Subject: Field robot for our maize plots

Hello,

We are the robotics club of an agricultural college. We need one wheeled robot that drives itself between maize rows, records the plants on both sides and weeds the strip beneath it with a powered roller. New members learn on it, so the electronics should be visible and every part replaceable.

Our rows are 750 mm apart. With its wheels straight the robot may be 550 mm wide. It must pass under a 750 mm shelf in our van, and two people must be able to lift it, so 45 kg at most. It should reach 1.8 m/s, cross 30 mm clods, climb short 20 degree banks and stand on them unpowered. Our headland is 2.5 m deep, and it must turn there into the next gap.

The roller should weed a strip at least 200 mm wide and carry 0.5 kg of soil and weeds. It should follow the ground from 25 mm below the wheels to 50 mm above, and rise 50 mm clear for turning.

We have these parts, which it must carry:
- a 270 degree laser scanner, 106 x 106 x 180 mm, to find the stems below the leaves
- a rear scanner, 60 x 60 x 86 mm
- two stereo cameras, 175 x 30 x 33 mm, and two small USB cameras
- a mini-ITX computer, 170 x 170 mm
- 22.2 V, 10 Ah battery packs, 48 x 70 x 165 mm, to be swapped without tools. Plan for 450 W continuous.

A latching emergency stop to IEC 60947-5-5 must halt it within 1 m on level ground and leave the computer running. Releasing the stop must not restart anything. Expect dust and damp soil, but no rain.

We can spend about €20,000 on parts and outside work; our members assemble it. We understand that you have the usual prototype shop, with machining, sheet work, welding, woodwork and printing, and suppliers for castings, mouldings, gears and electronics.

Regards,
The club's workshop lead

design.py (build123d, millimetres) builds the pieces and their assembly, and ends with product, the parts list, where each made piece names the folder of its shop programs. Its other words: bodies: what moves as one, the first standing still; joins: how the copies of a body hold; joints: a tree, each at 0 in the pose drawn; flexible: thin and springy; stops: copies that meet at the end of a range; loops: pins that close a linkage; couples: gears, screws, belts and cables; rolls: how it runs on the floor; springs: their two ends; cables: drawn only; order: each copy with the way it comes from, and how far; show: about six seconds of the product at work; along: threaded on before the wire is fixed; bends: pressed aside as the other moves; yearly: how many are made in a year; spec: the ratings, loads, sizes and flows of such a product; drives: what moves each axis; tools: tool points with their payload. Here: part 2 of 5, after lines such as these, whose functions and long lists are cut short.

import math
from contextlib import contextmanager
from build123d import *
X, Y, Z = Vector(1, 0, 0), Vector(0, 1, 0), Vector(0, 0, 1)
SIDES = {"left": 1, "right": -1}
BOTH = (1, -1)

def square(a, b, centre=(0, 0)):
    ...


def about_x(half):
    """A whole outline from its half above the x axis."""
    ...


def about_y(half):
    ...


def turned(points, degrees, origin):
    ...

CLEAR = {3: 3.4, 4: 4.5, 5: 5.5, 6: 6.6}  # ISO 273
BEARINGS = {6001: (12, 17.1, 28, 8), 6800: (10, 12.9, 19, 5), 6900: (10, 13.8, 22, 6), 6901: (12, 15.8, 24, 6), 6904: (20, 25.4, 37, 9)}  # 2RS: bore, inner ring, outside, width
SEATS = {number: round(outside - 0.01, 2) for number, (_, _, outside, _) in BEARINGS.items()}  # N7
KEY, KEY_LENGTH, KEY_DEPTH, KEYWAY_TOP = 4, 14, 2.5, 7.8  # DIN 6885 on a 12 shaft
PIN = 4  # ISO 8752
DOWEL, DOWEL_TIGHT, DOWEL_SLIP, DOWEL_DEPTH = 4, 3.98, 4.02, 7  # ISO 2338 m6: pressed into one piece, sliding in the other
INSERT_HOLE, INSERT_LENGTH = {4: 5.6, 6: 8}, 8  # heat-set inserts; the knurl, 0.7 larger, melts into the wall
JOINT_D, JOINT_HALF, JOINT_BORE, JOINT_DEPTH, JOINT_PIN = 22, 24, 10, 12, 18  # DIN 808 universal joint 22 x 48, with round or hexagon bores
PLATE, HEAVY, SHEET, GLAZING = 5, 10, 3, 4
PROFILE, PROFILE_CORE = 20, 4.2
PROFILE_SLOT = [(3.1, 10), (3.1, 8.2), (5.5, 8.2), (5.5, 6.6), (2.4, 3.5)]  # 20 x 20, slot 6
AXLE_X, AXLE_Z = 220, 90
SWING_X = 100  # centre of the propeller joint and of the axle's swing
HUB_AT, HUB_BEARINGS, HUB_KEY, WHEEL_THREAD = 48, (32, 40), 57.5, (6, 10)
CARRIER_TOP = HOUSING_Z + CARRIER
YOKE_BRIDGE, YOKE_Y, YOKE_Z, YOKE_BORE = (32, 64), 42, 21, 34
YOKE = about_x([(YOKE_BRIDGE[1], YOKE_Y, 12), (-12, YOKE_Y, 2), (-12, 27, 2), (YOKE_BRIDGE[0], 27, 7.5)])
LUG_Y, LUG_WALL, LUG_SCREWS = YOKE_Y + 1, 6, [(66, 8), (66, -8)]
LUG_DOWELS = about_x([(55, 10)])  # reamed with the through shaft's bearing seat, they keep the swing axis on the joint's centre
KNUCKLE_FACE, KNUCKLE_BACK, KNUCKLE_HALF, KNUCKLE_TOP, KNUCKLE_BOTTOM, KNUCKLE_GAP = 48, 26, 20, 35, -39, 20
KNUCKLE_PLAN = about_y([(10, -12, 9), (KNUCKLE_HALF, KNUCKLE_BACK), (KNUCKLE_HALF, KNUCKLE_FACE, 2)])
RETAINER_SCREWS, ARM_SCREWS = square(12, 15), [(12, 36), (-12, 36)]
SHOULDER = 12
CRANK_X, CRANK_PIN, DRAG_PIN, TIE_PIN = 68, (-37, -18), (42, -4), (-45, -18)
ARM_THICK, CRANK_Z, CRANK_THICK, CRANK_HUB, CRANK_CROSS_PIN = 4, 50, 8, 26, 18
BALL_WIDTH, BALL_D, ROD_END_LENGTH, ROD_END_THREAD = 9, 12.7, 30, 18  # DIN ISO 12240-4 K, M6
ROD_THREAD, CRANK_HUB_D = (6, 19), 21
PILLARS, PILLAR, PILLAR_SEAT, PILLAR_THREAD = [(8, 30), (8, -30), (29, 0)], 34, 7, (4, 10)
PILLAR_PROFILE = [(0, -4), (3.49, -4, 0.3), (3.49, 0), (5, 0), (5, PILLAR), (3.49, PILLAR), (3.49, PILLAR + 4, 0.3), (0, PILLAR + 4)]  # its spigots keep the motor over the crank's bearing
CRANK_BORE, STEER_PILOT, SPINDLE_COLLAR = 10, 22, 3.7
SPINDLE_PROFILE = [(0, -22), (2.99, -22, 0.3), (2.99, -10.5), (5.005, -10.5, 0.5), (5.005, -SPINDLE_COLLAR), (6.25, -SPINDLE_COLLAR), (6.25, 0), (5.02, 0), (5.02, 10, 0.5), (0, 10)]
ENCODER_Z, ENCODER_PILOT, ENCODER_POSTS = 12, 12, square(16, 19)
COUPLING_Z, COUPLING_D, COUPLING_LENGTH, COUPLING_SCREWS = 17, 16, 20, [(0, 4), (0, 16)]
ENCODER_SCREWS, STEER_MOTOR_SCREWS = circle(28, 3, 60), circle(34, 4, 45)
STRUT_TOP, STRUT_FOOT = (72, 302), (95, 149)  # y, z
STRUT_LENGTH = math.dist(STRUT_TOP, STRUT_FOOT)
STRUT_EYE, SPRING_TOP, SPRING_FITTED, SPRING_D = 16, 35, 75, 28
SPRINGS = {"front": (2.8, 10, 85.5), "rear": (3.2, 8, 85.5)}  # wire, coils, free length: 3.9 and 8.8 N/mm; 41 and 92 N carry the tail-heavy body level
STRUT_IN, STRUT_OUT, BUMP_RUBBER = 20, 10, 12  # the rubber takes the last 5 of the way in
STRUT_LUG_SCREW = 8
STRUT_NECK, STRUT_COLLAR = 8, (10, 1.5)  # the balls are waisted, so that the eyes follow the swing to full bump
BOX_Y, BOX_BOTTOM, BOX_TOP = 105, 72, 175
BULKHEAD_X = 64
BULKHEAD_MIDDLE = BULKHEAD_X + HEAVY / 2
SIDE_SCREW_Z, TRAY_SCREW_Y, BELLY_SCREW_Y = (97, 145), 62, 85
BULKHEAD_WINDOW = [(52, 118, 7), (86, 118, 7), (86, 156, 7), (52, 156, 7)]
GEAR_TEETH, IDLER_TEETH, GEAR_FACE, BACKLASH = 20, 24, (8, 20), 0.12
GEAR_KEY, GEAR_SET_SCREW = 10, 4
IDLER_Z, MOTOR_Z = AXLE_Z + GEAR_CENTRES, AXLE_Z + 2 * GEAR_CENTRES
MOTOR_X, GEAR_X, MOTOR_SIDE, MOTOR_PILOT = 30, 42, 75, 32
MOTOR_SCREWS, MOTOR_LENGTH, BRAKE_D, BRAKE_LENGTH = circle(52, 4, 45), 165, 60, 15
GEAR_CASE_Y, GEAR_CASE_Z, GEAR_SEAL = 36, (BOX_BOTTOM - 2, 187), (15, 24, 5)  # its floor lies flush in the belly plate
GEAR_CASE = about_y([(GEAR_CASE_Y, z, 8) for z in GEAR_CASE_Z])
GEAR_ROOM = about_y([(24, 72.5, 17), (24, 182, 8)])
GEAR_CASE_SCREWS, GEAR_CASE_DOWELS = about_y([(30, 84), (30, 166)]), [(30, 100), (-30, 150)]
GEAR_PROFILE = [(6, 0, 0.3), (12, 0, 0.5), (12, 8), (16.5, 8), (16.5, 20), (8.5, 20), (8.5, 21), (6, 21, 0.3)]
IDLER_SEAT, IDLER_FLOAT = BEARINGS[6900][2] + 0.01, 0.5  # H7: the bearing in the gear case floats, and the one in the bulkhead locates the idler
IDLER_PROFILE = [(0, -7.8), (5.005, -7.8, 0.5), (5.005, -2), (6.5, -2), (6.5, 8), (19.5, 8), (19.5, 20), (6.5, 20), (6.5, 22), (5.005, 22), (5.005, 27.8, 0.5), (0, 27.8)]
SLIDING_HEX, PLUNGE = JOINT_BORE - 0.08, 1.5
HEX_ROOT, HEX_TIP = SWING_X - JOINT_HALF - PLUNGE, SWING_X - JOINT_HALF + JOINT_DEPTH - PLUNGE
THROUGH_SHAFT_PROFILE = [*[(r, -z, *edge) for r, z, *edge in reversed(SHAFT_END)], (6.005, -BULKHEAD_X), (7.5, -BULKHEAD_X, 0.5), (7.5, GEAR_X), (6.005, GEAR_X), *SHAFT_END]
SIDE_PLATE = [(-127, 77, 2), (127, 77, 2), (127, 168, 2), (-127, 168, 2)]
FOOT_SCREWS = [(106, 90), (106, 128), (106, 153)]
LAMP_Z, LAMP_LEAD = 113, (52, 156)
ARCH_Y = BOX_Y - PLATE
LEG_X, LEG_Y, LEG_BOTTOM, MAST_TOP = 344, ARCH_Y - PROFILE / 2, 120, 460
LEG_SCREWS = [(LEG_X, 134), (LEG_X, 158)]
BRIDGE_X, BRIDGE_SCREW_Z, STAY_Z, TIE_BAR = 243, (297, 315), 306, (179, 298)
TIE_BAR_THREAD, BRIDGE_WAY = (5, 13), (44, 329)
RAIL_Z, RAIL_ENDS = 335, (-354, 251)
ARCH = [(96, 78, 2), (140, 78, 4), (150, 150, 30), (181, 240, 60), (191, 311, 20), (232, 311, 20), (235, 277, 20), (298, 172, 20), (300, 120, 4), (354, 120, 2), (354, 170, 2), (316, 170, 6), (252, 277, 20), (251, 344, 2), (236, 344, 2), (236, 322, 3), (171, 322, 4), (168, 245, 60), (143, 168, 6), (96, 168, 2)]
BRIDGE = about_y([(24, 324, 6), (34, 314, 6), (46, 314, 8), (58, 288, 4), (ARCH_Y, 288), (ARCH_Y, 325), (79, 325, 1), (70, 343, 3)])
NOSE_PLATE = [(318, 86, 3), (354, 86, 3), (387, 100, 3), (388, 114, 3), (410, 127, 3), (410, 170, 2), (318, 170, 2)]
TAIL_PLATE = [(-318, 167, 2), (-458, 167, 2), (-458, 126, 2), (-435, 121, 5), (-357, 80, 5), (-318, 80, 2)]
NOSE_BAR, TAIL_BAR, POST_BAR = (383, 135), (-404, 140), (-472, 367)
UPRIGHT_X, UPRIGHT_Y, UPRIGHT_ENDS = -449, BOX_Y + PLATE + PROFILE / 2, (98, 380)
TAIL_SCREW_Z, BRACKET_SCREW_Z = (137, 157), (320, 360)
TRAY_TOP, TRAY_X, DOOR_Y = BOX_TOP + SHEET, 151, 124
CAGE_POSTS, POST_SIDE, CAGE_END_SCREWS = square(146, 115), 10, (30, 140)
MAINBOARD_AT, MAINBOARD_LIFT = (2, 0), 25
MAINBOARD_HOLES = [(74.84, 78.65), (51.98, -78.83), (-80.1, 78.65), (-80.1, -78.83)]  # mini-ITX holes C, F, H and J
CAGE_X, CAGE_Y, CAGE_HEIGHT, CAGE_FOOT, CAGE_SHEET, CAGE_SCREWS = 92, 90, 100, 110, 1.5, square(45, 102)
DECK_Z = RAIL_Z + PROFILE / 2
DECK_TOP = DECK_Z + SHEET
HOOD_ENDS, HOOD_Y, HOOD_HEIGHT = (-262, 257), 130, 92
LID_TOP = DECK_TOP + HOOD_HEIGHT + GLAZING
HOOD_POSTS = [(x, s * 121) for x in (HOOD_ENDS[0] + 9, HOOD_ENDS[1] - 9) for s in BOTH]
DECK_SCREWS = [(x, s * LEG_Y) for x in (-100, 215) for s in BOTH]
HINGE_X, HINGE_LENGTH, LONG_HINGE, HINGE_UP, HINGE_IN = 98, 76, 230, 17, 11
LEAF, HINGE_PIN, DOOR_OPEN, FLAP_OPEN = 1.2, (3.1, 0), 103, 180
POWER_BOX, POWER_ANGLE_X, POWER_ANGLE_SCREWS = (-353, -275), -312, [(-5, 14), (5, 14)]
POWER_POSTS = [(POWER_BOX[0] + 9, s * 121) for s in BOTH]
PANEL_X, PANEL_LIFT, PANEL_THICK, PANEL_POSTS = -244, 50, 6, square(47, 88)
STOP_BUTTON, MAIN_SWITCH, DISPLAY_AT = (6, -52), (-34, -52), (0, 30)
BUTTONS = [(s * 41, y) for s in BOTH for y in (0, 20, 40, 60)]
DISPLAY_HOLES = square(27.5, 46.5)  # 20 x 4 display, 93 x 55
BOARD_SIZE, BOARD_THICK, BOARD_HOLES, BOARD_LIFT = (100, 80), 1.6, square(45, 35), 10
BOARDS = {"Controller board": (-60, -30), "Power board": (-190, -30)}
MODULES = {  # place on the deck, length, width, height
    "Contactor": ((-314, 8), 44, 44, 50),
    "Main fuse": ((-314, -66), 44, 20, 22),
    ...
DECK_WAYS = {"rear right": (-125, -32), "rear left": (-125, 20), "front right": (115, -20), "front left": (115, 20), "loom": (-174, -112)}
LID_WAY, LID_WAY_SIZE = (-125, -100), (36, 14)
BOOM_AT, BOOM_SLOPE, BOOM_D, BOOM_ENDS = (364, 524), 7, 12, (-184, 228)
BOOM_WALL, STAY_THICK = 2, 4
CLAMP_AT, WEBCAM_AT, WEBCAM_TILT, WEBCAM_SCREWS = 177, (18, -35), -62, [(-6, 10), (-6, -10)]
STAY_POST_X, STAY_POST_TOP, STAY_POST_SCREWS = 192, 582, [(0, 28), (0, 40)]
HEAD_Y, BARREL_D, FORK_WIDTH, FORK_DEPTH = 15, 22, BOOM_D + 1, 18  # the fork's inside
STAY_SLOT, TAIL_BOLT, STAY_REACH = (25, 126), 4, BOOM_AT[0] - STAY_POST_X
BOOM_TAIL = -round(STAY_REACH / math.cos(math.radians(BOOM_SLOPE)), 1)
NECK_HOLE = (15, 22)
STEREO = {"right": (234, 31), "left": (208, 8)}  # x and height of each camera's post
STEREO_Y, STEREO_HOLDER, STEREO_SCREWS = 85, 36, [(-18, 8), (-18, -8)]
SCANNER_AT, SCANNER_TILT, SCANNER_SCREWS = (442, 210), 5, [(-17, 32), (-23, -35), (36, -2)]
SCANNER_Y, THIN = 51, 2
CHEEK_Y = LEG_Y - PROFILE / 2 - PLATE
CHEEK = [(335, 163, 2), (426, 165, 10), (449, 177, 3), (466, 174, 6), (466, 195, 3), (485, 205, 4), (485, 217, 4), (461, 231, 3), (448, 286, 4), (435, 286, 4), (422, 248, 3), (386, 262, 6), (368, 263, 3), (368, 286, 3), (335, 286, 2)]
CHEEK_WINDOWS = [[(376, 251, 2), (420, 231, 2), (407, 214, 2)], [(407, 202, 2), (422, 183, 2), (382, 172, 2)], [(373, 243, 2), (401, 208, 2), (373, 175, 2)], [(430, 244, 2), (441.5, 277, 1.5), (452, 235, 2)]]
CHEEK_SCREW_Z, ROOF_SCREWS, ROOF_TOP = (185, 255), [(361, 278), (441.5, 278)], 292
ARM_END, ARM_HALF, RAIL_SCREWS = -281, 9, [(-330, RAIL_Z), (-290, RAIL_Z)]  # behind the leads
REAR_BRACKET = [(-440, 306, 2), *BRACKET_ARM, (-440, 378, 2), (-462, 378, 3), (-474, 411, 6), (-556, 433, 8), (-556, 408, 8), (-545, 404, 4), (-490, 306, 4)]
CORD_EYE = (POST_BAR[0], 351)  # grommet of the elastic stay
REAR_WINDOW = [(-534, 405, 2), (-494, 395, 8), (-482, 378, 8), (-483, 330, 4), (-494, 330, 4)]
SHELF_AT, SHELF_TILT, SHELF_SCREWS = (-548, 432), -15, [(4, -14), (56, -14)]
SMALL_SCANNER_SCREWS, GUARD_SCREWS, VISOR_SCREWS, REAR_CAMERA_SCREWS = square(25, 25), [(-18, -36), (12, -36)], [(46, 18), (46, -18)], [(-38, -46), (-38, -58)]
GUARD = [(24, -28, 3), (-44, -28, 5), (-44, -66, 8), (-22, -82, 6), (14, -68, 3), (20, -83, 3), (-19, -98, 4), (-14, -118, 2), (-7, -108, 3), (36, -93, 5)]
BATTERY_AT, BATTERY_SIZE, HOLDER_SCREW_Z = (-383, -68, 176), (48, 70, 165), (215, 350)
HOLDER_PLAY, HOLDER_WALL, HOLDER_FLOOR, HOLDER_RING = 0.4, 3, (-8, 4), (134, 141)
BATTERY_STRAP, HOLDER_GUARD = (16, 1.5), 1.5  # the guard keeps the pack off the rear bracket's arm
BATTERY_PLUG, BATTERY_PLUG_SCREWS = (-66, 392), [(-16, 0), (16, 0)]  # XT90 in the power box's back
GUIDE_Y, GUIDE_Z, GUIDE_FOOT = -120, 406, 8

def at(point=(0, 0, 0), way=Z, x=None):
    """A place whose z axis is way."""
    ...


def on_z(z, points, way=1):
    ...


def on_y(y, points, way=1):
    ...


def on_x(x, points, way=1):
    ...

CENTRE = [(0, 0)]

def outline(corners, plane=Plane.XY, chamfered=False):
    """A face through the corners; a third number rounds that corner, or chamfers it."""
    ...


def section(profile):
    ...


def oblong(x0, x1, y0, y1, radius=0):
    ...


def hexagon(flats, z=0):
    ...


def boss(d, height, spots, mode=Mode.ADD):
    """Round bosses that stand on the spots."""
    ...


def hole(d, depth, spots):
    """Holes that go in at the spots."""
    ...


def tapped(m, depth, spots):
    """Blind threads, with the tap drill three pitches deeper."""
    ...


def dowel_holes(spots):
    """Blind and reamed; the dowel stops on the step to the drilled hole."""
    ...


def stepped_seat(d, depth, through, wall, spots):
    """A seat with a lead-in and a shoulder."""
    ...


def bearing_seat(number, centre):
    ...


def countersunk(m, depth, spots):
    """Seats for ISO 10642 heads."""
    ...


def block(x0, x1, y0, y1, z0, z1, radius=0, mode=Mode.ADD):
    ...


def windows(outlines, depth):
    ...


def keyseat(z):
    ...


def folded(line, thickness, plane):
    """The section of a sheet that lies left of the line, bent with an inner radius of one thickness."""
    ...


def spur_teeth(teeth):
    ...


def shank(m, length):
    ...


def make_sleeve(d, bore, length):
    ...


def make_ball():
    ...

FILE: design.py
def make_knuckle():
    sunk = KNUCKLE_TOP + KNUCKLE_BOTTOM
    with BuildPart() as knuckle:
        extrude(outline(KNUCKLE_PLAN, Plane.XY.offset(KNUCKLE_BOTTOM)), KNUCKLE_TOP - KNUCKLE_BOTTOM)
        block(-25, 25, -15, KNUCKLE_BACK, -KNUCKLE_GAP, KNUCKLE_GAP, mode=Mode.SUBTRACT)
        hole(SEATS[6001], KNUCKLE_FACE - HUB_BEARINGS[0], on_y(KNUCKLE_FACE, CENTRE))
        chamfer(knuckle.faces().sort_by(Axis.Y)[-1].inner_wires()[0].edges(), 0.4)
        hole(24, KNUCKLE_FACE - KNUCKLE_BACK, on_y(KNUCKLE_FACE, CENTRE))
        tapped(3, 7, on_y(KNUCKLE_FACE, RETAINER_SCREWS))
        tapped(5, 10, on_z(KNUCKLE_TOP, ARM_SCREWS))
        hole(6, KNUCKLE_TOP - KNUCKLE_BOTTOM, on_z(KNUCKLE_TOP, CENTRE))
        hole(8, -sunk, on_z(KNUCKLE_BOTTOM, CENTRE, -1))
    return knuckle.part


def make_bearing_retainer():
    with BuildPart() as plate:
        block(-17, 17, -20, 20, 0, THIN, 4)
        hole(24, THIN, on_z(THIN, CENTRE))
        hole(CLEAR[3], THIN, on_z(THIN, RETAINER_SCREWS))
    return plate.part


def make_steering_arm(driven):
    tie = [(20, 44, 5), (-20, 44, 5), (-58, -12, 9), (-49, -32, 9)]
    drag = [(-8, -15, 20), (52, -20, 9), (52, 4, 9)] if driven else [(12, -12, 12), (20, 26, 10)]
    with BuildPart() as arm:
        extrude(outline(tie + drag), ARM_THICK)
        hole(8, ARM_THICK, on_z(ARM_THICK, CENTRE))
        hole(CLEAR[5], ARM_THICK, on_z(ARM_THICK, ARM_SCREWS))
        hole(6.2, ARM_THICK, on_z(ARM_THICK, [TIE_PIN, DRAG_PIN] if driven else [TIE_PIN]))
    return arm.part


def make_steering_crank():
    reach = math.hypot(*CRANK_PIN)
    with BuildPart() as crank:
        block(-11, reach + 9, -11, 11, 0, CRANK_THICK, 10.9)
        boss(CRANK_HUB_D, CRANK_HUB, [at()])
        hole(6, CRANK_THICK, on_z(CRANK_THICK, [(reach, 0)]))
        hole(CRANK_BORE, CRANK_HUB, on_z(CRANK_HUB, CENTRE))
        hole(PIN, 24, on_y(12, [(0, CRANK_CROSS_PIN)]))
    return crank.part


def make_crank_spindle():
    with BuildPart() as spindle:
        revolve(section(SPINDLE_PROFILE))
    return spindle.part


def make_motor_pillar():
    with BuildPart() as pillar:
        revolve(section(PILLAR_PROFILE))
        tapped(*PILLAR_THREAD, on_z(PILLAR_PROFILE[0][1], CENTRE, -1) + on_z(PILLAR_PROFILE[-1][1], CENTRE))
    return pillar.part


def make_steering_plate():
    with BuildPart() as plate:
        extrude(outline(about_x([(36, 10, 6), (15, 37, 6), (0, 37, 6), (-22, 16, 6)])), PLATE)
        hole(STEER_PILOT, PLATE, on_z(PLATE, CENTRE))
        chamfer(plate.faces().sort_by(Axis.Z)[-1].inner_wires()[0].edges(), 0.4)
        hole(PILLAR_SEAT, PLATE, on_z(PLATE, PILLARS))
        hole(CLEAR[3], PLATE, on_z(PLATE, STEER_MOTOR_SCREWS))
    return plate.part


def make_steering_motor():
    with BuildPart() as motor:
        revolve(section([(5.05, -2), (STEER_PILOT / 2 - 0.01, -2), (STEER_PILOT / 2 - 0.01, 0), (21, 0, 0.5), (21, 55), (20, 56), (21, 57), (21, 115, 2), (0, 115), (0, 10), (5.05, 10)]))
        hole(3, 8, on_z(0, STEER_MOTOR_SCREWS, -1))
        boss(12, 8, on_x(19, [(0, 100)]))
    return motor.part


def make_steering_shaft():
    face = CARRIER_TOP + PILLAR + PLATE - CRANK_Z
    with BuildPart() as shaft:
        revolve(section([(0, 11 - face), (4.99, 11 - face, 0.5), (4.99, 9.9), (0, 9.9)]))
        hole(PIN, 24, on_y(12, [(0, CRANK_CROSS_PIN - face)]))
    return shaft.part


def make_encoder():
    with BuildPart() as encoder:
        revolve(section([(0, -30), (18, -30, 1.5), (18, 0), (5.9, 0), (5.9, 2), (3.05, 2), (3.05, -8), (0, -8)]))
        hole(3, 7, on_z(0, ENCODER_SCREWS))
        boss(9, 7, on_x(16, [(0, -20)]))
    return encoder.part


def make_encoder_shaft():
    with BuildPart() as shaft:
        revolve(section([(0, -7.9), (2.99, -7.9), (2.99, 13, 0.3), (0, 13)]))
        block(2.5, 4, -3, 3, 4, 13, mode=Mode.SUBTRACT)
    return shaft.part


def make_encoder_plate():
    with BuildPart() as plate:
        block(-21, 21, -24, 24, 0, SHEET, 5)
        hole(ENCODER_PILOT, SHEET, on_z(SHEET, CENTRE))
        hole(CLEAR[3], SHEET, on_z(SHEET, ENCODER_SCREWS + ENCODER_POSTS))
    return plate.part


def make_encoder_coupling():
    r = COUPLING_D / 2
    with BuildPart() as coupling:
        revolve(section([(3, 0), (r, 0, 0.4), (r, COUPLING_LENGTH, 0.4), (3, COUPLING_LENGTH), (3, 13), (3.5, 13), (3.5, 7), (3, 7)]))
        with Locations(*[Rot(0, 0, 90 * k) * Pos(3, 0, 7.75 + 1.5 * k) for k in range(4)]):
            Box(COUPLING_D, 2 * COUPLING_D, 0.4, mode=Mode.SUBTRACT)
        hole(3, r, on_x(r, COUPLING_SCREWS))
    return coupling.part


def make_steering_rod(centres):
    with BuildPart() as rod:
        revolve(section([(0, 0), (3, 0, 0.5), (3, round(centres) - 2 * ROD_END_THREAD, 0.5), (0, round(centres) - 2 * ROD_END_THREAD)]))
    return rod.part


def make_swing_yoke():
    sunk = YOKE_Y - (LUG_Y + LUG_WALL + 1 - SHOULDER)
    with BuildPart() as yoke:
        extrude(outline(YOKE), YOKE_Z, both=True)
        hole(YOKE_BORE, YOKE_BRIDGE[1] - YOKE_BRIDGE[0], on_x(YOKE_BRIDGE[1], CENTRE))
        hole(6, 2 * YOKE_Y, on_y(YOKE_Y, CENTRE))
        for s in BOTH:
            hole(8, sunk, on_y(s * YOKE_Y, CENTRE, s))
    return yoke.part


def make_swing_lug():
    reach = SWING_X - BULKHEAD_X - HEAVY
    with BuildPart() as lug:
        extrude(outline([(0, 0), (40, 0), (40, LUG_WALL), (LUG_WALL, LUG_WALL), (LUG_WALL, 30), (0, 30)]), 16, both=True)
        hole(10, LUG_WALL, on_y(LUG_WALL, [(reach, 0)]))
        hole(CLEAR[5], LUG_WALL, on_x(LUG_WALL, [(y - LUG_Y, z) for y, z in LUG_SCREWS]))
        hole(DOWEL_SLIP, LUG_WALL, on_x(LUG_WALL, [(y - LUG_Y, z) for y, z in LUG_DOWELS]))
    return lug.part


def make_strut_lug():
    eye = STRUT_FOOT[1] - AXLE_Z - CARRIER_TOP
    with BuildPart() as lug:
        extrude(outline(about_y([(12.5, 0), (12.5, eye + 8, 8)])), HEAVY)
        hole(6, HEAVY, on_z(HEAVY, [(0, eye)]))
        tapped(4, 8, on_y(0, [(s * STRUT_LUG_SCREW, HEAVY / 2) for s in BOTH], -1))
    return lug.part


def make_strut_ball():
    core = make_ball()
    with BuildPart() as ball:
        add(core)
        Cylinder(STRUT_NECK / 2, STRUT_EYE)
        for s in BOTH:
            boss(*STRUT_COLLAR, on_z(s * STRUT_EYE / 2, CENTRE, -s))
        Hole(3)
    return ball.part


def strut_eye(z):
    boss(20, 7, on_x(-3.5, [(0, z)]))
    with Locations(at((0, 0, z), X)):
        Sphere(BALL_D / 2, mode=Mode.SUBTRACT)


PISTON = (-62, -56)


def make_strut_body():
    low, high = PISTON[0] - STRUT_OUT, PISTON[1] + STRUT_IN
    with BuildPart() as body:
        revolve(section([(0, -8), (3, -8), (11, -14), (11, -24), (9.5, -24), (9.5, -28), (15, -28, 1), (15, -SPRING_TOP), (10.6, -SPRING_TOP), (10.6, -39), (9.5, -40), (9.5, -80, 1),
                         (3.05, -80), (3.05, low), (8, low), (8, high), (0, high)]))
        strut_eye(0)
    return body.part


def make_strut_rod():
    seat = -SPRING_TOP - SPRING_FITTED - 8
    with BuildPart() as rod:
        revolve(section([(0, PISTON[1]), (7.95, PISTON[1]), (7.95, PISTON[0]), (3, PISTON[0]), (3, seat), (8, seat), (7, 14 - STRUT_LENGTH), (3, 8 - STRUT_LENGTH), (0, 8 - STRUT_LENGTH)]))
        strut_eye(-STRUT_LENGTH)
    return rod.part


def make_spring_seat():
    with BuildPart() as seat:
        revolve(section([(3, 3), (10.6, 3, 1), (10.6, 0), (15, 0), (15, -3), (9, -8), (3, -8)]))
        block(0, 16, -3, 3, -8, 3, mode=Mode.SUBTRACT)
    return seat.part


def make_bump_rubber():
    with BuildPart() as rubber:
        revolve(section([(3, 3), (8, 3), (7, 3 + BUMP_RUBBER, 1), (3, 3 + BUMP_RUBBER)]))
    return rubber.part


def make_strut_spring(end):
    return make_sleeve(SPRING_D, SPRING_D - 2 * SPRINGS[end][0], SPRING_FITTED)


# ---------------------------------------------------------------- Central box and transfer gears


def make_bulkhead(front):
    edge = [(BOX_Y, BOX_BOTTOM), (BOX_Y, BOX_TOP)]
    if front:  # it is the gear case's lid
        edge = [(GEAR_CASE_Y - 4, GEAR_CASE_Z[0]), (GEAR_CASE_Y, BOX_BOTTOM), *edge, (GEAR_CASE_Y, BOX_TOP, 3), GEAR_CASE[1]]
    else:  # with a saddle for the motor
        edge += [(MOTOR_SIDE / 2 + 1, BOX_TOP), (MOTOR_SIDE / 2 + 1, MOTOR_Z - MOTOR_SIDE / 2 - 0.5, 6)]
    with BuildPart() as bulkhead:
        extrude(outline(about_y(edge)), HEAVY)
        windows([[(s * y, z, r) for y, z, r in BULKHEAD_WINDOW] for s in BOTH], HEAVY)
        bearing_seat(6901, (0, AXLE_Z))
        for s in BOTH:
            hole(5, HEAVY, on_z(HEAVY, [(s * y, AXLE_Z + z) for y, z in LUG_SCREWS]))
            hole(DOWEL_TIGHT, HEAVY, on_z(HEAVY, [(s * y, AXLE_Z + z) for y, z in LUG_DOWELS]))
            tapped(5, 13, on_x(s * BOX_Y, [(z, HEAVY / 2) for z in SIDE_SCREW_Z], s))
            tapped(4, 10, on_y(BOX_TOP, [(s * TRAY_SCREW_Y, HEAVY / 2)]) + on_y(BOX_BOTTOM, [(s * BELLY_SCREW_Y, HEAVY / 2)], -1))
        if front:
            bearing_seat(6900, (0, IDLER_Z))
            hole(CLEAR[5], HEAVY, on_z(HEAVY, GEAR_CASE_SCREWS))
            hole(DOWEL_SLIP, HEAVY, on_z(HEAVY, [(-y, z) for y, z in GEAR_CASE_DOWELS]))
    return bulkhead.part


def make_gear_case():
    depth, (shaft, seal, seal_width) = BULKHEAD_X - MOTOR_X, GEAR_SEAL
    with BuildPart() as case:
        extrude(outline(GEAR_CASE), depth)
        extrude(outline(GEAR_ROOM, Plane.XY.offset(HEAVY)), depth, mode=Mode.SUBTRACT)
        stepped_seat(IDLER_SEAT, BEARINGS[6900][3] + IDLER_FLOAT, BEARINGS[6900][2] - 3, HEAVY, on_z(HEAVY, [(0, IDLER_Z)]))
        stepped_seat(seal, seal_width, shaft + 3, HEAVY, on_z(HEAVY, [(0, AXLE_Z)]))
        hole(MOTOR_PILOT, HEAVY, on_z(HEAVY, [(0, MOTOR_Z)]))
        hole(CLEAR[5], HEAVY, on_z(HEAVY, [(y, MOTOR_Z + z) for y, z in MOTOR_SCREWS]))
        hole(6, GEAR_CASE_Y, on_x(-GEAR_CASE_Y, [(MOTOR_Z, GEAR_X + GEAR_SET_SCREW - MOTOR_X)], -1))  # grease port; the key reaches the motor gear's set screw through it
        tapped(5, 12, on_z(depth, GEAR_CASE_SCREWS))
        dowel_holes(on_z(depth, GEAR_CASE_DOWELS))
    return case.part


def make_drive_motor():
    half = MOTOR_SIDE / 2
    with BuildPart() as motor:
        extrude(outline(oblong(-half, half, -half, half, 9), Plane.XY.offset(-MOTOR_LENGTH), chamfered=True), MOTOR_LENGTH - 50)
        boss(63, 50, on_z(-50, CENTRE))
        boss(MOTOR_PILOT - 0.04, 3, [at()])
        boss(18, 10, on_x(-half, [(-10, -70)], -1))  # power gland
        boss(12, 8, on_y(half, [(0, -145)]))  # bus plug
        hole(12.1, 18, on_z(3, CENTRE))
        hole(5, 12, on_z(0, MOTOR_SCREWS))
    return motor.part


def make_drive_brake():
    with BuildPart() as brake:
        revolve(section([(0, -BRAKE_LENGTH), (BRAKE_D / 2, -BRAKE_LENGTH, 1.5), (BRAKE_D / 2, 0), (0, 0)]))
    return brake.part


def make_drive_shaft():
    with BuildPart() as shaft:
        revolve(section([(0, -14.9), (6, -14.9), (6, 32, 0.5), (0, 32)]))
        keyseat(GEAR_X - MOTOR_X + GEAR_KEY)
    return shaft.part


def make_transfer_gear():
    with BuildPart() as gear:
        revolve(section(GEAR_PROFILE))
        spur_teeth(GEAR_TEETH)
        block(0, KEYWAY_TOP, -KEY / 2, KEY / 2, 0, 22, mode=Mode.SUBTRACT)
        hole(4, 12, on_y(12, [(0, GEAR_SET_SCREW)]))
    return gear.part


def make_idler_gear():
    with BuildPart() as gear:
        revolve(section(IDLER_PROFILE))
        spur_teeth(IDLER_TEETH)
    return gear.part


def make_through_shaft():
    with BuildPart() as shaft:
        revolve(section(THROUGH_SHAFT_PROFILE))
        keyseat(GEAR_X + GEAR_KEY)
        with BuildSketch(Plane.XY.offset(HEX_ROOT), Plane.XY.offset(-HEX_TIP)):
            Circle(JOINT_BORE)
            RegularPolygon(SLIDING_HEX / 2, 6, major_radius=False, mode=Mode.SUBTRACT)
        extrude(amount=HEX_TIP - HEX_ROOT, mode=Mode.SUBTRACT)
    return shaft.part


def side_screws():
    return [(s * BULKHEAD_MIDDLE, z) for s in BOTH for z in SIDE_SCREW_Z]


def make_side_plate():
    with BuildPart() as plate:
        extrude(outline(SIDE_PLATE), PLATE)
        countersunk(5, PLATE, on_z(PLATE, side_screws() + [(s * x, z) for x, z in FOOT_SCREWS for s in BOTH]))
        hole(8, PLATE, on_z(PLATE, [LAMP_LEAD]))
    return plate.part


def make_belly_plate():
    with BuildPart() as plate:
        block(-80, 80, -BOX_Y, BOX_Y, 0, THIN, 4)
        windows([oblong(MOTOR_X - 1, BULKHEAD_X + HEAVY + 1, -GEAR_CASE_Y - 1, GEAR_CASE_Y + 1, 1)], THIN)
        hole(CLEAR[4], THIN, on_z(THIN, square(BULKHEAD_MIDDLE, BELLY_SCREW_Y)))
    return plate.part


def make_side_lamp():
    with BuildPart() as lamp:
        block(-58, 58, -6, 6, 0, 2.5, 2)
        boss(8, 2.5, on_z(2.5, [(-48, 0), (0, 0), (48, 0)]))
    return lamp.part


# ---------------------------------------------------------------- Frame


def profile_section():
    side = [(PROFILE / 2, PROFILE / 2, 1.5)] + about_y(PROFILE_SLOT)
    return [(*turned([p[:2]], 90 * k, (0, 0))[0], *p[2:]) for k in range(4) for p in side]


def make_profile(length, tapped_ends=(), cross_hole=None):
    with BuildPart() as profile:
        extrude(outline(profile_section()), length)
        Hole(PROFILE_CORE / 2)
        for way in tapped_ends:
            hole(5, 14, on_z(length if way > 0 else 0, CENTRE, way))
        if cross_hole:
            hole(CLEAR[5], PROFILE, on_x(PROFILE / 2, [(0, cross_hole)]))
    return profile.part


def make_mast_leg():
    return make_profile(MAST_TOP - LEG_BOTTOM, [1], STAY_Z - LEG_BOTTOM)


def make_rear_leg():
    return make_profile(RAIL_Z - PROFILE / 2 - LEG_BOTTOM, [1])


def make_deck_rail():
    return make_profile(RAIL_ENDS[1] - RAIL_ENDS[0], [], -LEG_X - RAIL_ENDS[0])


def make_cross_bar():
    return make_profile(2 * BOX_Y, BOTH, BOX_Y)


def make_upright():
    return make_profile(UPRIGHT_ENDS[1] - UPRIGHT_ENDS[0], [1])


def make_arch():
    with BuildPart() as arch:
        extrude(outline(ARCH), PLATE)
        hole(5, PLATE, on_z(PLATE, FOOT_SCREWS))
        hole(CLEAR[5], PLATE, on_z(PLATE, LEG_SCREWS + [TIE_BAR] + [(BRIDGE_X, z) for z in (*BRIDGE_SCREW_Z, RAIL_Z)]))
    return arch.part


def make_strut_bridge():
    with BuildPart() as bridge:
        extrude(outline(BRIDGE), HEAVY)
        for s in BOTH:
            hole(6, HEAVY, on_z(HEAVY, [(s * STRUT_TOP[0], STRUT_TOP[1])]))
            hole(CLEAR[5], HEAVY, on_z(HEAVY, [(s * LEG_Y, STAY_Z)]))
            tapped(5, 13, on_x(s * ARCH_Y, [(z, HEAVY / 2) for z in BRIDGE_SCREW_Z], s))
        hole(16, HEAVY, on_z(HEAVY, about_y([BRIDGE_WAY])))
    return bridge.part


def make_tapped_bar(d, length, m, depth):
    with BuildPart() as bar:
        boss(d, length, [at()])
        tapped(m, depth, on_z(length, CENTRE) + on_z(0, CENTRE, -1))
    return bar.part


def make_mast_stay():
    length = LEG_X - PROFILE / 2 - BRIDGE_X - HEAVY / 2
    with BuildPart() as stay:
        block(0, length, -9, 9, 0, HEAVY)
        windows([oblong(22, 50, -4, 4, 4)], HEAVY)
        tapped(5, 12, on_x(0, [(0, HEAVY / 2)], -1) + on_x(length, [(0, HEAVY / 2)]))
    return stay.part


def make_nose_plate():
    with BuildPart() as plate:
        extrude(outline(NOSE_PLATE), PLATE)
        hole(CLEAR[5], PLATE, on_z(PLATE, LEG_SCREWS + [NOSE_BAR, (360, 135), (381, 118)]))
    return plate.part


def make_tail_plate():
    with BuildPart() as plate:
        extrude(outline(TAIL_PLATE), PLATE)
        hole(CLEAR[5], PLATE, on_z(PLATE, [(-x, z) for x, z in LEG_SCREWS] + [TAIL_BAR] + [(UPRIGHT_X, z) for z in TAIL_SCREW_Z]))
        windows([oblong(-392, -360, 134, 144, 5)], PLATE)
    return plate.part


# ---------------------------------------------------------------- Computer cage, deck and enclosure


def hinge_screws(length):
    return [k * (length / 2 - 12) for k in (-1, 0, 1)]


def make_tray():
    notch = [(TRAY_X, ARCH_Y - 2), (138, ARCH_Y - 2, 2), (138, BOX_Y + 2, 2), (TRAY_X, BOX_Y + 2), (TRAY_X, DOOR_Y - 2, 1)]
    with BuildPart() as tray:
        extrude(outline(about_x(about_y(notch))), SHEET)
        windows([oblong(-TRAY_X - 6, BULKHEAD_X + HEAVY + 2, -54, 54, 5), oblong(100, 130, -60, 60, 8), oblong(-130, -100, 60, 85, 8), oblong(-130, -100, -85, -60, 8)], SHEET)
        hole(CLEAR[4], SHEET, on_z(SHEET, CAGE_POSTS + square(BULKHEAD_MIDDLE, TRAY_SCREW_Y)))
        hole(3, SHEET, on_z(SHEET, turned(MAINBOARD_HOLES, 0, MAINBOARD_AT) + CAGE_SCREWS + [(x, s * (DOOR_Y - HINGE_IN)) for x in hinge_screws(LONG_HINGE) for s in BOTH]))
    return tray.part


def make_cage_post():
    half, length = POST_SIDE / 2, DECK_Z - TRAY_TOP
    with BuildPart() as post:
        block(-half, half, -half, half, 0, length)
        tapped(4, 10, on_z(length, CENTRE) + on_z(0, CENTRE, -1))
        hole(3, POST_SIDE, on_x(half, [(0, z) for z in CAGE_END_SCREWS]))
    return post.part


def make_cage_end():
    with BuildPart() as panel:
        extrude(outline(about_y([(96, 0), (96, 86, 3), (108, 86, 3), (108, 0), (120, 0), (120, 166), (102, 166), (102, 145, 2), (78, 145, 2), (78, 166), (45, 166), (45, 135, 6)])), GLAZING)
        hole(CLEAR[3], GLAZING, on_z(GLAZING, [(s * CAGE_POSTS[0][1], z) for z in CAGE_END_SCREWS for s in BOTH]))
        windows([oblong(-50, 50, z, z + 6, 3) for z in range(40, 100, 15)] + [oblong(s * 60, s * 84, 44, 72, 8) for s in BOTH], GLAZING)
    return panel.part


def make_cage_door():
    with BuildPart() as door:
        extrude(outline(oblong(-TRAY_X, TRAY_X, 4, DECK_Z - BOX_TOP - 5, 2)), GLAZING)
        hole(CLEAR[3], GLAZING, on_z(GLAZING, [(x, HINGE_UP) for x in hinge_screws(LONG_HINGE)]))
    return door.part


def knuckles(length, first, neck):
    """Every second knuckle of a hinge, each with the neck that leads to its leaf."""
    count = round(length / 15)
    for k in range(first, count, 2):
        x, width = length * (k / count - 0.5) + 0.1, length / count - 0.2
        boss(6, width, on_x(x, [HINGE_PIN]))
        block(x, x + width, *neck)


def make_hinge_base(length):
    with BuildPart() as base:
        block(-length / 2, length / 2, -18, -0.2, -LEAF, 0)
        knuckles(length, 0, (-1, HINGE_PIN[0], -LEAF, 0))
        boss(3, length - 1, on_x(0.5 - length / 2, [HINGE_PIN]))
        hole(CLEAR[3], LEAF, on_z(0, [(x, -HINGE_IN) for x in hinge_screws(length)]))
    return base.part


def make_hinge_leaf(length):
    with BuildPart() as leaf:
        block(-length / 2, length / 2, 0, LEAF, 2.8, 24)
        knuckles(length, 1, (0.2, LEAF, 0, 3))
        hole(3.1, length, on_x(length / 2, [HINGE_PIN]))
        hole(CLEAR[3], LEAF, on_y(LEAF, [(x, HINGE_UP) for x in hinge_screws(length)]))
    return leaf.part


def make_computer():
    with BuildPart() as computer:
        block(-85, 85, -85, 85, 0, BOARD_THICK, 2)
        block(-45, 35, -40, 40, BOARD_THICK, 45, 5)  # cooler
        hole(74, 12, on_z(45, [(-5, 0)]))
        boss(28, 11, on_z(33, [(-5, 0)]))
        block(58, 85, -66, 66, BOARD_THICK, 32)  # sockets
        for x in (-68, -58):
            block(x - 2, x + 2, -66, 66, BOARD_THICK, 32)  # memory
        hole(CLEAR[3], BOARD_THICK, on_z(BOARD_THICK, MAINBOARD_HOLES))
    return computer.part


CAGE_LINE = about_y([(-CAGE_FOOT, 0), (-CAGE_Y, 0), (-CAGE_Y, CAGE_HEIGHT)])


def make_computer_cage():
    with BuildPart() as cage:
        extrude(folded(CAGE_LINE, CAGE_SHEET, Plane.YZ), CAGE_X, both=True)
        for x in range(-80, 80, 42):
            extrude(outline(oblong(x, x + 34, 16, 84, 5), Plane.XZ), CAGE_FOOT, both=True, mode=Mode.SUBTRACT)
            block(x, x + 34, -70, 70, CAGE_HEIGHT - 1, CAGE_HEIGHT + 3, 5, Mode.SUBTRACT)
        hole(CLEAR[3], CAGE_SHEET, on_z(CAGE_SHEET, CAGE_SCREWS))
    return cage.part


def module_screws(name):
    (x, y), length, _, _ = MODULES[name]
    return [(x + s * (length / 2 + 5), y) for s in BOTH]

def make_deck():
    hinges = [(e * HINGE_X + x, s * (HOOD_Y - HINGE_IN)) for x in hinge_screws(HINGE_LENGTH)[::2] for e in BOTH for s in BOTH]
    boards = [(x + u, y + v) for x, y in BOARDS.values() for u, v in BOARD_HOLES]
    angles = [(POWER_ANGLE_X + x, s * (HOOD_Y - HINGE_IN)) for x, _ in POWER_ANGLE_SCREWS for s in BOTH]
    with BuildPart() as deck:
        block(RAIL_ENDS[0], HOOD_ENDS[1], 2 - HOOD_Y, HOOD_Y - 2, 0, SHEET, 2)
        hole(CLEAR[5], SHEET, on_z(SHEET, DECK_SCREWS + [(-LEG_X, s * LEG_Y) for s in BOTH]))
        hole(CLEAR[4], SHEET, on_z(SHEET, CAGE_POSTS + HOOD_POSTS + POWER_POSTS))
        hole(3, SHEET, on_z(SHEET, hinges + boards + angles + [p for name in MODULES for p in module_screws(name)]))
        hole(24, SHEET, on_z(SHEET, DECK_WAYS.values()))
    return deck.part


def make_board():
    with BuildPart() as board:
        with BuildSketch():
            Rectangle(*BOARD_SIZE)
            with Locations(*BOARD_HOLES):
                Circle(1.6, mode=Mode.SUBTRACT)
        extrude(amount=BOARD_THICK)
    return board.part


def make_module(name):
    _, length, width, height = MODULES[name]
    with BuildPart() as module:
        block(-length / 2, length / 2, -width / 2, width / 2, 0, height, 3)
        block(-length / 2 - 10, length / 2 + 10, -7, 7, 0, 3, 3)
        if name.startswith(("Converter", "Motor", "Brake resistor")):
            for y in range(-15, 16, 6):
                block(-length, length, y - 1.5, y + 1.5, height - 6, height, mode=Mode.SUBTRACT)  # cooling fins
        hole(CLEAR[3], 3, on_z(3, [(s * (length / 2 + 5), 0) for s in BOTH]))
    return module.part


def make_hood_post():
    half = POST_SIDE / 2
    with BuildPart() as post:
        block(-half, half, -half, half, 0, HOOD_HEIGHT)
        tapped(4, 11, on_z(0, CENTRE, -1) + on_z(HOOD_HEIGHT, CENTRE))
    return post.part


def guide_screws():
    return [(GUIDE_Y + 8, GUIDE_Z + s * 5) for s in BOTH]


def make_hood_end():
    with BuildPart() as panel:
        extrude(outline(oblong(GLAZING - HOOD_Y, HOOD_Y - GLAZING, 0, HOOD_HEIGHT)), GLAZING)
        windows([oblong(-75, 75, 28, 64, 10)], GLAZING)
        hole(CLEAR[3], GLAZING, on_z(GLAZING, [(y, z - DECK_TOP) for y, z in guide_screws()]))
    return panel.part


def make_hood_flap():
    with BuildPart() as flap:
        extrude(outline(oblong(*HOOD_ENDS, SHEET + 0.5, SHEET + HOOD_HEIGHT - 0.5, 2)), GLAZING)
        hole(CLEAR[3], GLAZING, on_z(GLAZING, [(e * HINGE_X + x, HINGE_UP) for x in hinge_screws(HINGE_LENGTH) for e in BOTH]))
    return flap.part


def panel_feet(end):
    return [(PANEL_X + x, y) for x, y in PANEL_POSTS if x * end > 0]


def make_hood_lid():
    (x, y), (length, width) = LID_WAY, LID_WAY_SIZE
    with BuildPart() as lid:
        block(*HOOD_ENDS, -HOOD_Y, HOOD_Y, 0, GLAZING, 2)
        hole(CLEAR[4], GLAZING, on_z(GLAZING, HOOD_POSTS + panel_feet(1) + [(STAY_POST_X + x, y) for x, y in STAY_POST_SCREWS]))
        hole(CLEAR[6], GLAZING, on_z(GLAZING, [(STEREO[side][0], s * STEREO_Y) for side, s in SIDES.items()]))
        windows([oblong(-240, -215, -65, 45, 10), oblong(x - length / 2, x + length / 2, y - width / 2, y + width / 2, width / 2)], GLAZING)
    return lid.part


def make_flap_strap():
    with BuildPart() as strap:
        extrude(outline([(-40, 0), (0, 0), (0, -58), (1.5, -58), (1.5, 1.5, 1.4), (-40, 1.5)], Plane.YZ), 31, both=True)
    return strap.part


def make_door_strap():
    step = DOOR_Y - HOOD_Y
    path = [(1.5, -50), (1.5, -104), (step, -128), (step, -156)]
    with BuildPart() as strap:
        extrude(outline(path + [(y + 1.2, z) for y, z in reversed(path)], Plane.YZ), 31, both=True)
        extrude(outline(about_y([(16, -50), (29, -104), (30, -156)]), Plane.XZ), 10, both=True, mode=Mode.INTERSECT)
    return strap.part


def make_power_box_side():
    with BuildPart() as panel:
        extrude(outline(oblong(*POWER_BOX, 0, HOOD_HEIGHT)), GLAZING)
        hole(CLEAR[3], GLAZING, on_z(GLAZING, [(POWER_ANGLE_X + x, z) for x, z in POWER_ANGLE_SCREWS]))
    return panel.part


def make_power_box_frame():
    (rear, front), top = POWER_BOX, HOOD_HEIGHT + GLAZING
    with BuildPart() as frame:
        extrude(outline([(rear, 0), (rear + 18, 0), (rear + 18, top - 16), (rear + 46, top - 16), (rear + 46, top - 28), (front, top - 28), (front, top), (rear, top)]), SHEET)
    return frame.part


def make_power_box_back():
    with BuildPart() as panel:
        extrude(outline(oblong(GLAZING - HOOD_Y, HOOD_Y - GLAZING, 0, HOOD_HEIGHT)), GLAZING)
        y, z = BATTERY_PLUG[0], BATTERY_PLUG[1] - DECK_TOP
        windows([oblong(-42, -16, 6, 28, 8), oblong(-42, 45, 54, 82, 8), oblong(y - 11.3, y + 11.3, z - 6.3, z + 6.3, 1)], GLAZING)
        hole(CLEAR[3], GLAZING, on_z(GLAZING, turned(BATTERY_PLUG_SCREWS, 0, (y, z))))
        hole(CLEAR[3], GLAZING, on_z(GLAZING, [(y, z - DECK_TOP) for y, z in guide_screws()]))
    return panel.part


def make_power_box_top():
    with BuildPart() as panel:
        block(*POWER_BOX, -HOOD_Y, HOOD_Y, 0, GLAZING)
        hole(CLEAR[4], GLAZING, on_z(GLAZING, panel_feet(-1) + POWER_POSTS))
    return panel.part


def make_box_angle():
    with BuildPart() as angle:
        extrude(outline([(0, 0), (20, 0), (20, THIN), (THIN, THIN), (THIN, 30), (0, 30)]), 12, both=True)
        hole(CLEAR[3], THIN, on_y(THIN, [(THIN + HINGE_IN, x) for x, _ in POWER_ANGLE_SCREWS]) + on_x(THIN, [(z + SHEET + THIN, x) for x, z in POWER_ANGLE_SCREWS]))
    return angle.part


def make_control_panel():
    with BuildPart() as panel:
        block(-54, 54, -95, 95, 0, PANEL_THICK, 6)
        hole(CLEAR[4], PANEL_THICK, on_z(PANEL_THICK, PANEL_POSTS))
        hole(22.3, PANEL_THICK, on_z(PANEL_THICK, [STOP_BUTTON]))  # IEC 60947-5-1, 22 mm
        hole(12.2, PANEL_THICK, on_z(PANEL_THICK, [MAIN_SWITCH]))
        hole(7.2, PANEL_THICK, on_z(PANEL_THICK, BUTTONS))
        hole(CLEAR[3], PANEL_THICK, on_z(PANEL_THICK, turned(DISPLAY_HOLES, 0, DISPLAY_AT)))
    return panel.part


def make_stop_button():
    with BuildPart() as button:
        revolve(outline([(0, -16), (11, -16), (11, 0), (14.5, 0), (14.5, 3), (9, 4), (9, 10), (15, 10), (15, 19, 4), (0, 19)], Plane.XZ))
    return button.part


def make_stop_contacts():
    with BuildPart() as contacts:
        block(-20, 20, -15, 15, -34, 0, 3)
        hole(22, 13, [at()])
    return contacts.part


def make_panel_switch(d, body, knob, height):
    with BuildPart() as switch:
        revolve(section([(0, -PANEL_THICK - 12), (body / 2, -PANEL_THICK - 12), (body / 2, -PANEL_THICK), (d / 2, -PANEL_THICK), (d / 2, 3), (knob / 2, 3), (knob / 2, height, 0.5), (0, height)]))
    return switch.part


def make_panel_nut(d):
    with BuildPart() as nut:
        extrude(hexagon(d + 3), 2)
        Hole(d / 2)
    return nut.part


def make_display():
    with BuildPart() as display:
        block(-30, 30, -49, 49, -12.6, -11)
        block(-20, 20, -48, 48, -11, -1)
        boss(5, 11, on_z(-11, DISPLAY_HOLES))
        hole(3, 8, on_z(0, DISPLAY_HOLES))
    return display.part


def make_cable_guide():
    with BuildPart() as guide:
        block(-8, 11.5, -10, 10, 0, GUIDE_FOOT)
        block(-8, 4, -10, 10, 5, 62, 2)
        block(-15, -8, -4, 4, 0, 26, 1)
        hole(3.1, 10, on_z(26, [(-11.5, 0)]))
        hole(CLEAR[3], GUIDE_FOOT, on_z(GUIDE_FOOT, [(y - GUIDE_Y, z - GUIDE_Z) for y, z in guide_screws()]))
    return guide.part


# ---------------------------------------------------------------- Mast, cameras and front scanner


def make_mast_head():
    x, z = BOOM_AT[0] - LEG_X, BOOM_AT[1] - MAST_TOP
    inner = LEG_Y - PROFILE / 2 - 0.3
    with BuildPart() as head:
        extrude(outline(about_y([(inner, -24), (inner, 0), (ARCH_Y, 0), (ARCH_Y, 6, 2)]), Plane.YZ), PROFILE / 2, both=True)
        extrude(outline([(-10, -24), (10, -24), (26, -4, 8), (26, 40, 12), (38, 56, 8), (38, 80, 2), (-10, 80, 2), (-10, 56, 6), (-4, 44, 10), (-4, 12, 4), (-10, 6)], Plane.XZ), HEAD_Y, both=True)
        for s in BOTH:
            extrude(outline([(s * LEG_Y - 8, 6), (s * LEG_Y + 8, 6), (s * LEG_Y + 8, 16, 6), (s * LEG_Y - 8, 16, 6)], Plane.YZ.offset(PROFILE / 2)), -3.5)  # ears
        extrude(outline(oblong(-FORK_WIDTH / 2, FORK_WIDTH / 2, z - FORK_DEPTH, z + 30, 3), Plane.YZ), 50, both=True, mode=Mode.SUBTRACT)
        for s in BOTH:
            stepped_seat(BARREL_D, HEAD_Y - 1, BARREL_D - 1, HEAD_Y, on_y(s * HEAD_Y, [(x, z)], s))
        hole(CLEAR[4], 2 * HEAD_Y, on_y(HEAD_Y, [NECK_HOLE]))
        hole(CLEAR[5], 6, on_z(6, [(0, s * LEG_Y) for s in BOTH]))
    return head.part


def make_boom_pivot():
    r = BARREL_D / 2 - 0.2
    with BuildPart() as barrel:
        revolve(outline([(0, -HEAD_Y), (r, -HEAD_Y, 0.6), (r, HEAD_Y, 0.6), (0, HEAD_Y)], chamfered=True), Axis.Y)
        hole(BOOM_D + 0.5, BARREL_D, on_x(BARREL_D / 2, CENTRE))
        hole(INSERT_HOLE[6], HEAD_Y, on_y(-HEAD_Y, CENTRE, -1))
    return barrel.part


def make_knob(m, length, d, height):
    with BuildPart() as knob:
        revolve(section(shank(m, length) + [(m / 2, 0), (d / 2, 0, 1), (d / 2, height, 1), (0.33 * d, height), (0.3 * d, 0.5 * height), (0, 0.5 * height)]))
    return knob.part


def make_boom():
    with BuildPart() as boom:
        revolve(section(oblong(BOOM_D / 2 - BOOM_WALL, BOOM_D / 2, *BOOM_ENDS)))
        hole(CLEAR[4], 20, on_x(10, [(0, BOOM_TAIL)]))
    return boom.part


STAY_POST_LINE = [(BOOM_D / 2, STAY_POST_TOP - LID_TOP), (BOOM_D / 2, 0), (49, 0)]


def make_boom_stay():
    top = STAY_POST_TOP - LID_TOP
    with BuildPart() as stay:
        extrude(folded(STAY_POST_LINE, STAY_THICK, Plane.YZ), 11, both=True)
        extrude(outline(about_y([(11, -1), (11, top, 10.9)]), Plane.XZ), 50, both=True, mode=Mode.INTERSECT)
        extrude(outline(oblong(-2.3, 2.3, *STAY_SLOT, 2.3), Plane.XZ), 20, both=True, mode=Mode.SUBTRACT)
        hole(CLEAR[4], STAY_THICK, on_z(STAY_THICK, STAY_POST_SCREWS))
    return stay.part


def make_camera_clamp():
    with BuildPart() as clamp:
        extrude(outline([(-22, 22, 5), (-22, 8, 3), (-14, 4), (-22, -38, 4), (-14, -58, 3), (14, -56, 3), (34, -22, 6), (24, 22, 5)], Plane.XZ), 21, both=True)
        block(-30, 40, -17, 17, -60, -9, mode=Mode.SUBTRACT)
        extrude(outline([(-43, -58.5), (-11, -51.5), (-11, -48), (-43, -56.5)], Plane.XZ.offset(19)), 4)  # spur
        hole(BOOM_D + 0.5, 80, on_x(40, CENTRE))
        hole(INSERT_HOLE[4], 22, on_z(22, [(12, 0)]))
        hole(CLEAR[3], 42, on_y(21, turned(WEBCAM_SCREWS, WEBCAM_TILT, WEBCAM_AT)))
    return clamp.part


def make_boom_camera():
    with BuildPart() as camera:
        extrude(outline(oblong(-16, 16, -22, 22, 3), Plane.XZ), 17, both=True)
        boss(18, 9, on_x(16, CENTRE))
        hole(13, 2, on_x(25, CENTRE))
        for s in BOTH:
            hole(3, 7, on_y(s * 17, WEBCAM_SCREWS, s))
    return camera.part


def make_stereo_camera():
    with BuildPart() as camera:
        extrude(outline(oblong(12, 45, -15, 15, 4), Plane.YZ.offset(-180)), 175)
        hole(16, 1.5, on_y(45, [(-92.5 + s * 60, 0) for s in BOTH]))
        hole(3, 7, on_y(12, STEREO_SCREWS, -1))
    return camera.part


def make_stereo_holder():
    half = STEREO_HOLDER / 2
    with BuildPart() as holder:
        extrude(outline([(-24, 8), (-10, 8), (-10, -10, 8), (10, -10, 8), (24, 12, 4), (24, 45, 4), (-14, 45), (-14, 12), (-24, 12)]), half, both=True)
        block(-30, -4.8, 12, 46, -15.2, 15.2, mode=Mode.SUBTRACT)
        hole(CLEAR[6], STEREO_HOLDER, on_z(half, CENTRE))
        hole(14, 30, on_x(24, [(28.5, 0)]))  # the lead's plug passes
        hole(CLEAR[3], 4, on_y(12, STEREO_SCREWS))
    return holder.part


def make_scanner_cheek():
    with BuildPart() as cheek:
        extrude(outline(CHEEK), PLATE)
        windows(CHEEK_WINDOWS, PLATE)
        hole(32, PLATE, on_z(PLATE, [SCANNER_AT]))
        hole(CLEAR[5], PLATE, on_z(PLATE, turned(SCANNER_SCREWS, SCANNER_TILT, SCANNER_AT) + [(LEG_X, z) for z in CHEEK_SCREW_Z] + [(458, 184)]))
        hole(CLEAR[3], PLATE, on_z(PLATE, ROOF_SCREWS + [(365, z) for z in range(176, 250, 10)]))
    return cheek.part


def make_front_scanner():
    plan = about_x([(76, SCANNER_Y, 32), (-30, SCANNER_Y, 2)])
    with BuildPart() as scanner:
        extrude(outline(plan, Plane.XY.offset(-55)), 112)
        chamfer(scanner.edges().group_by(Axis.Z)[-1], 1.5)
        with BuildSketch(Plane.XY.offset(47)):
            add(outline(plan))
            offset(amount=-0.8, mode=Mode.SUBTRACT)
        extrude(amount=1, mode=Mode.SUBTRACT)  # the cover's seam
        boss(15, 14, on_x(-30, [(y, 20) for y in (-25, 0, 25)], -1))  # M12 plugs
        for s in BOTH:
            boss(12, THIN, on_y(s * SCANNER_Y, SCANNER_SCREWS[2:], s))
            hole(5, 11, on_y(s * (SCANNER_Y + THIN), SCANNER_SCREWS, s))
    return scanner.part


def make_scanner_optics():
    with BuildPart() as optics:
        revolve(outline([(0, 0), (42, 0), (42, -8), (34, -12), (45, -46), (48, -47), (48, -68, 6), (0, -68)], Plane.XZ))
    return optics.part


SHROUD_LINE = [(-10, -SCANNER_Y), (-72, -SCANNER_Y), (-72, SCANNER_Y), (-10, SCANNER_Y)]


def make_plug_shroud():
    with BuildPart() as shroud:
        extrude(folded(SHROUD_LINE, THIN, Plane.XY.offset(-44)), 96)
        hole(CLEAR[5], 120, on_y(60, SCANNER_SCREWS[:2]))
        extrude(outline(oblong(-36, 36, 8, 32, 8), Plane.YZ.offset(-80)), 12, mode=Mode.SUBTRACT)
    return shroud.part


ROOF_LINE = about_y([(THIN - CHEEK_Y, -20), (THIN - CHEEK_Y, -THIN)])


def make_scanner_roof():
    with BuildPart() as roof:
        extrude(folded(ROOF_LINE, THIN, Plane.YZ.offset(355)), 120)
        hole(CLEAR[3], 2 * CHEEK_Y, on_y(CHEEK_Y, [(x, z - ROOF_TOP) for x, z in ROOF_SCREWS]))
    return roof.part


# ---------------------------------------------------------------- Rear frame


def make_rear_bracket():
    with BuildPart() as bracket:
        extrude(outline(REAR_BRACKET), PLATE)
        windows([REAR_WINDOW], PLATE)
        hole(CLEAR[5], PLATE, on_z(PLATE, [POST_BAR] + RAIL_SCREWS + [(UPRIGHT_X, z) for z in BRACKET_SCREW_Z]))
        hole(CLEAR[4], PLATE, on_z(PLATE, turned(SHELF_SCREWS, SHELF_TILT, SHELF_AT)))
        hole(CLEAR[3], PLATE, on_z(PLATE, [(POST_BAR[0], z) for z in range(318, CORD_EYE[1], 11)]))
        hole(8, PLATE, on_z(PLATE, [CORD_EYE]))
    return bracket.part


def make_rail_packer():
    with BuildPart() as packer:
        block(RAIL_SCREWS[0][0] - ARM_HALF, ARM_END, RAIL_Z - ARM_HALF, RAIL_Z + ARM_HALF, 0, PLATE, 3)
        hole(CLEAR[5], PLATE, on_z(PLATE, RAIL_SCREWS))
    return packer.part


SHELF_LINE = about_y([(THIN - BOX_Y, -21), (THIN - BOX_Y, -THIN)])


def make_scanner_shelf():
    with BuildPart() as shelf:
        extrude(folded(SHELF_LINE, THIN, Plane.YZ.offset(-6)), 72)
        extrude(outline(about_x([(-6, 70), (-34, 36, 5)])), -THIN)
        hole(57, THIN, [at()])
        hole(CLEAR[3], THIN, on_z(0, SMALL_SCANNER_SCREWS + VISOR_SCREWS))
        hole(CLEAR[4], 2 * BOX_Y, on_y(BOX_Y, SHELF_SCREWS))
    return shelf.part


VISOR_LINE = [(-48, 54), (30, 54), (30, 0), (54, 0)]


def make_scanner_visor():
    with BuildPart() as visor:
        extrude(folded(VISOR_LINE, THIN, Plane.XZ), 32, both=True)
        hole(CLEAR[3], THIN, on_z(THIN, VISOR_SCREWS))
    return visor.part


def make_rear_scanner():
    with BuildPart() as scanner:
        block(-30, 30, -30, 30, -42, -THIN, 3)
        revolve(section([(0, -THIN), (28, -THIN), (28, 2), (22, 44, 1.5), (0, 44)]))
        hole(3, 8, on_z(-THIN, SMALL_SCANNER_SCREWS))
        for s in BOTH:
            hole(3, 8, on_y(s * 30, GUARD_SCREWS, s))
    return scanner.part


def make_camera_guard():
    with BuildPart() as guard:
        extrude(outline(GUARD), SHEET)
        windows([[(-28, -46, 3), (12, -46, 3), (12, -58, 3), (-20, -70, 3)]], SHEET)
        hole(CLEAR[3], SHEET, on_z(SHEET, GUARD_SCREWS + REAR_CAMERA_SCREWS))
    return guard.part


def make_rear_camera():
    with BuildPart() as camera:
        extrude(outline(oblong(-54, -33, -63, -41, 3), Plane.XZ), 30, both=True)
        boss(15, 9, on_x(-54, [(0, -52)], -1))
        for s in BOTH:
            hole(3, 8, on_y(s * 30, REAR_CAMERA_SCREWS, s))
    return camera.part


LAMP_SLOPE = 40


def make_lamp_holder():
    rise = 22 * math.tan(math.radians(LAMP_SLOPE))
    with BuildPart() as holder:
        extrude(outline([(10, 0), (10, 5), (-12, 5 + rise), (-30, 20, 3), (-16, 0)], Plane.XZ), PROFILE / 2, both=True)
        hole(CLEAR[5], 5, on_z(5, CENTRE))
        hole(10.5, 30, on_z(35, CENTRE))
    return holder.part


def make_tail_lamp():
    with BuildPart() as lamp:
        block(-13, 13, -9, 9, 0, 2.5, 1.5)
        boss(4, 1.2, on_z(2.5, [(x, y) for x in (-8, 0, 8) for y in (-4, 4)]))
    return lamp.part


def make_battery():
    length, width, height = BATTERY_SIZE
    with BuildPart() as battery:
        block(-length / 2, length / 2, -width / 2, width / 2, 0, height, 3)
    return battery.part


def make_battery_socket():
    with BuildPart() as socket:
        block(-20, 20, -8, 8, 0, THIN, 4)
        block(-11, 11, -6, 6, -12, 0, 1)
        block(-10, 10, -5, 5, -8, THIN, 1, Mode.SUBTRACT)
        hole(CLEAR[3], THIN, on_z(THIN, BATTERY_PLUG_SCREWS))
    return socket.part


def make_battery_plug():
    with BuildPart() as plug:
        block(-10, 10, -5, 5, -8, 16, 1)
    return plug.part


def make_battery_holder():
    x, y = (size / 2 + HOLDER_PLAY for size in BATTERY_SIZE[:2])
    back, middle, slot = UPRIGHT_X + PROFILE / 2 - BATTERY_AT[0], -UPRIGHT_Y - BATTERY_AT[1], BATTERY_STRAP[0] / 2 + 1
    with BuildPart() as holder:
        block(back, back + HEAVY, middle - 9.5, middle + 9.5, HOLDER_FLOOR[0], 198)
        for heights in (HOLDER_FLOOR, HOLDER_RING):
            block(back, x + HOLDER_WALL, middle - 2, y + HOLDER_WALL, *heights)
        block(-x - 10, x + HOLDER_WALL, y, y + HOLDER_WALL, 0, HOLDER_RING[1])
        block(-x, x, -y - HOLDER_GUARD, -y, HOLDER_RING[0], BATTERY_SIZE[2] + 6)
        block(-x, x, -y, y, 0, BATTERY_SIZE[2], mode=Mode.SUBTRACT)
        block(-x - HOLDER_WALL - 3, -x - HOLDER_WALL, -slot, slot, HOLDER_FLOOR[0], HOLDER_RING[1], mode=Mode.SUBTRACT)
        hole(CLEAR[5], HEAVY, on_x(back + HEAVY, [(middle, z - BATTERY_AT[2]) for z in HOLDER_SCREW_Z]))
    return holder.part
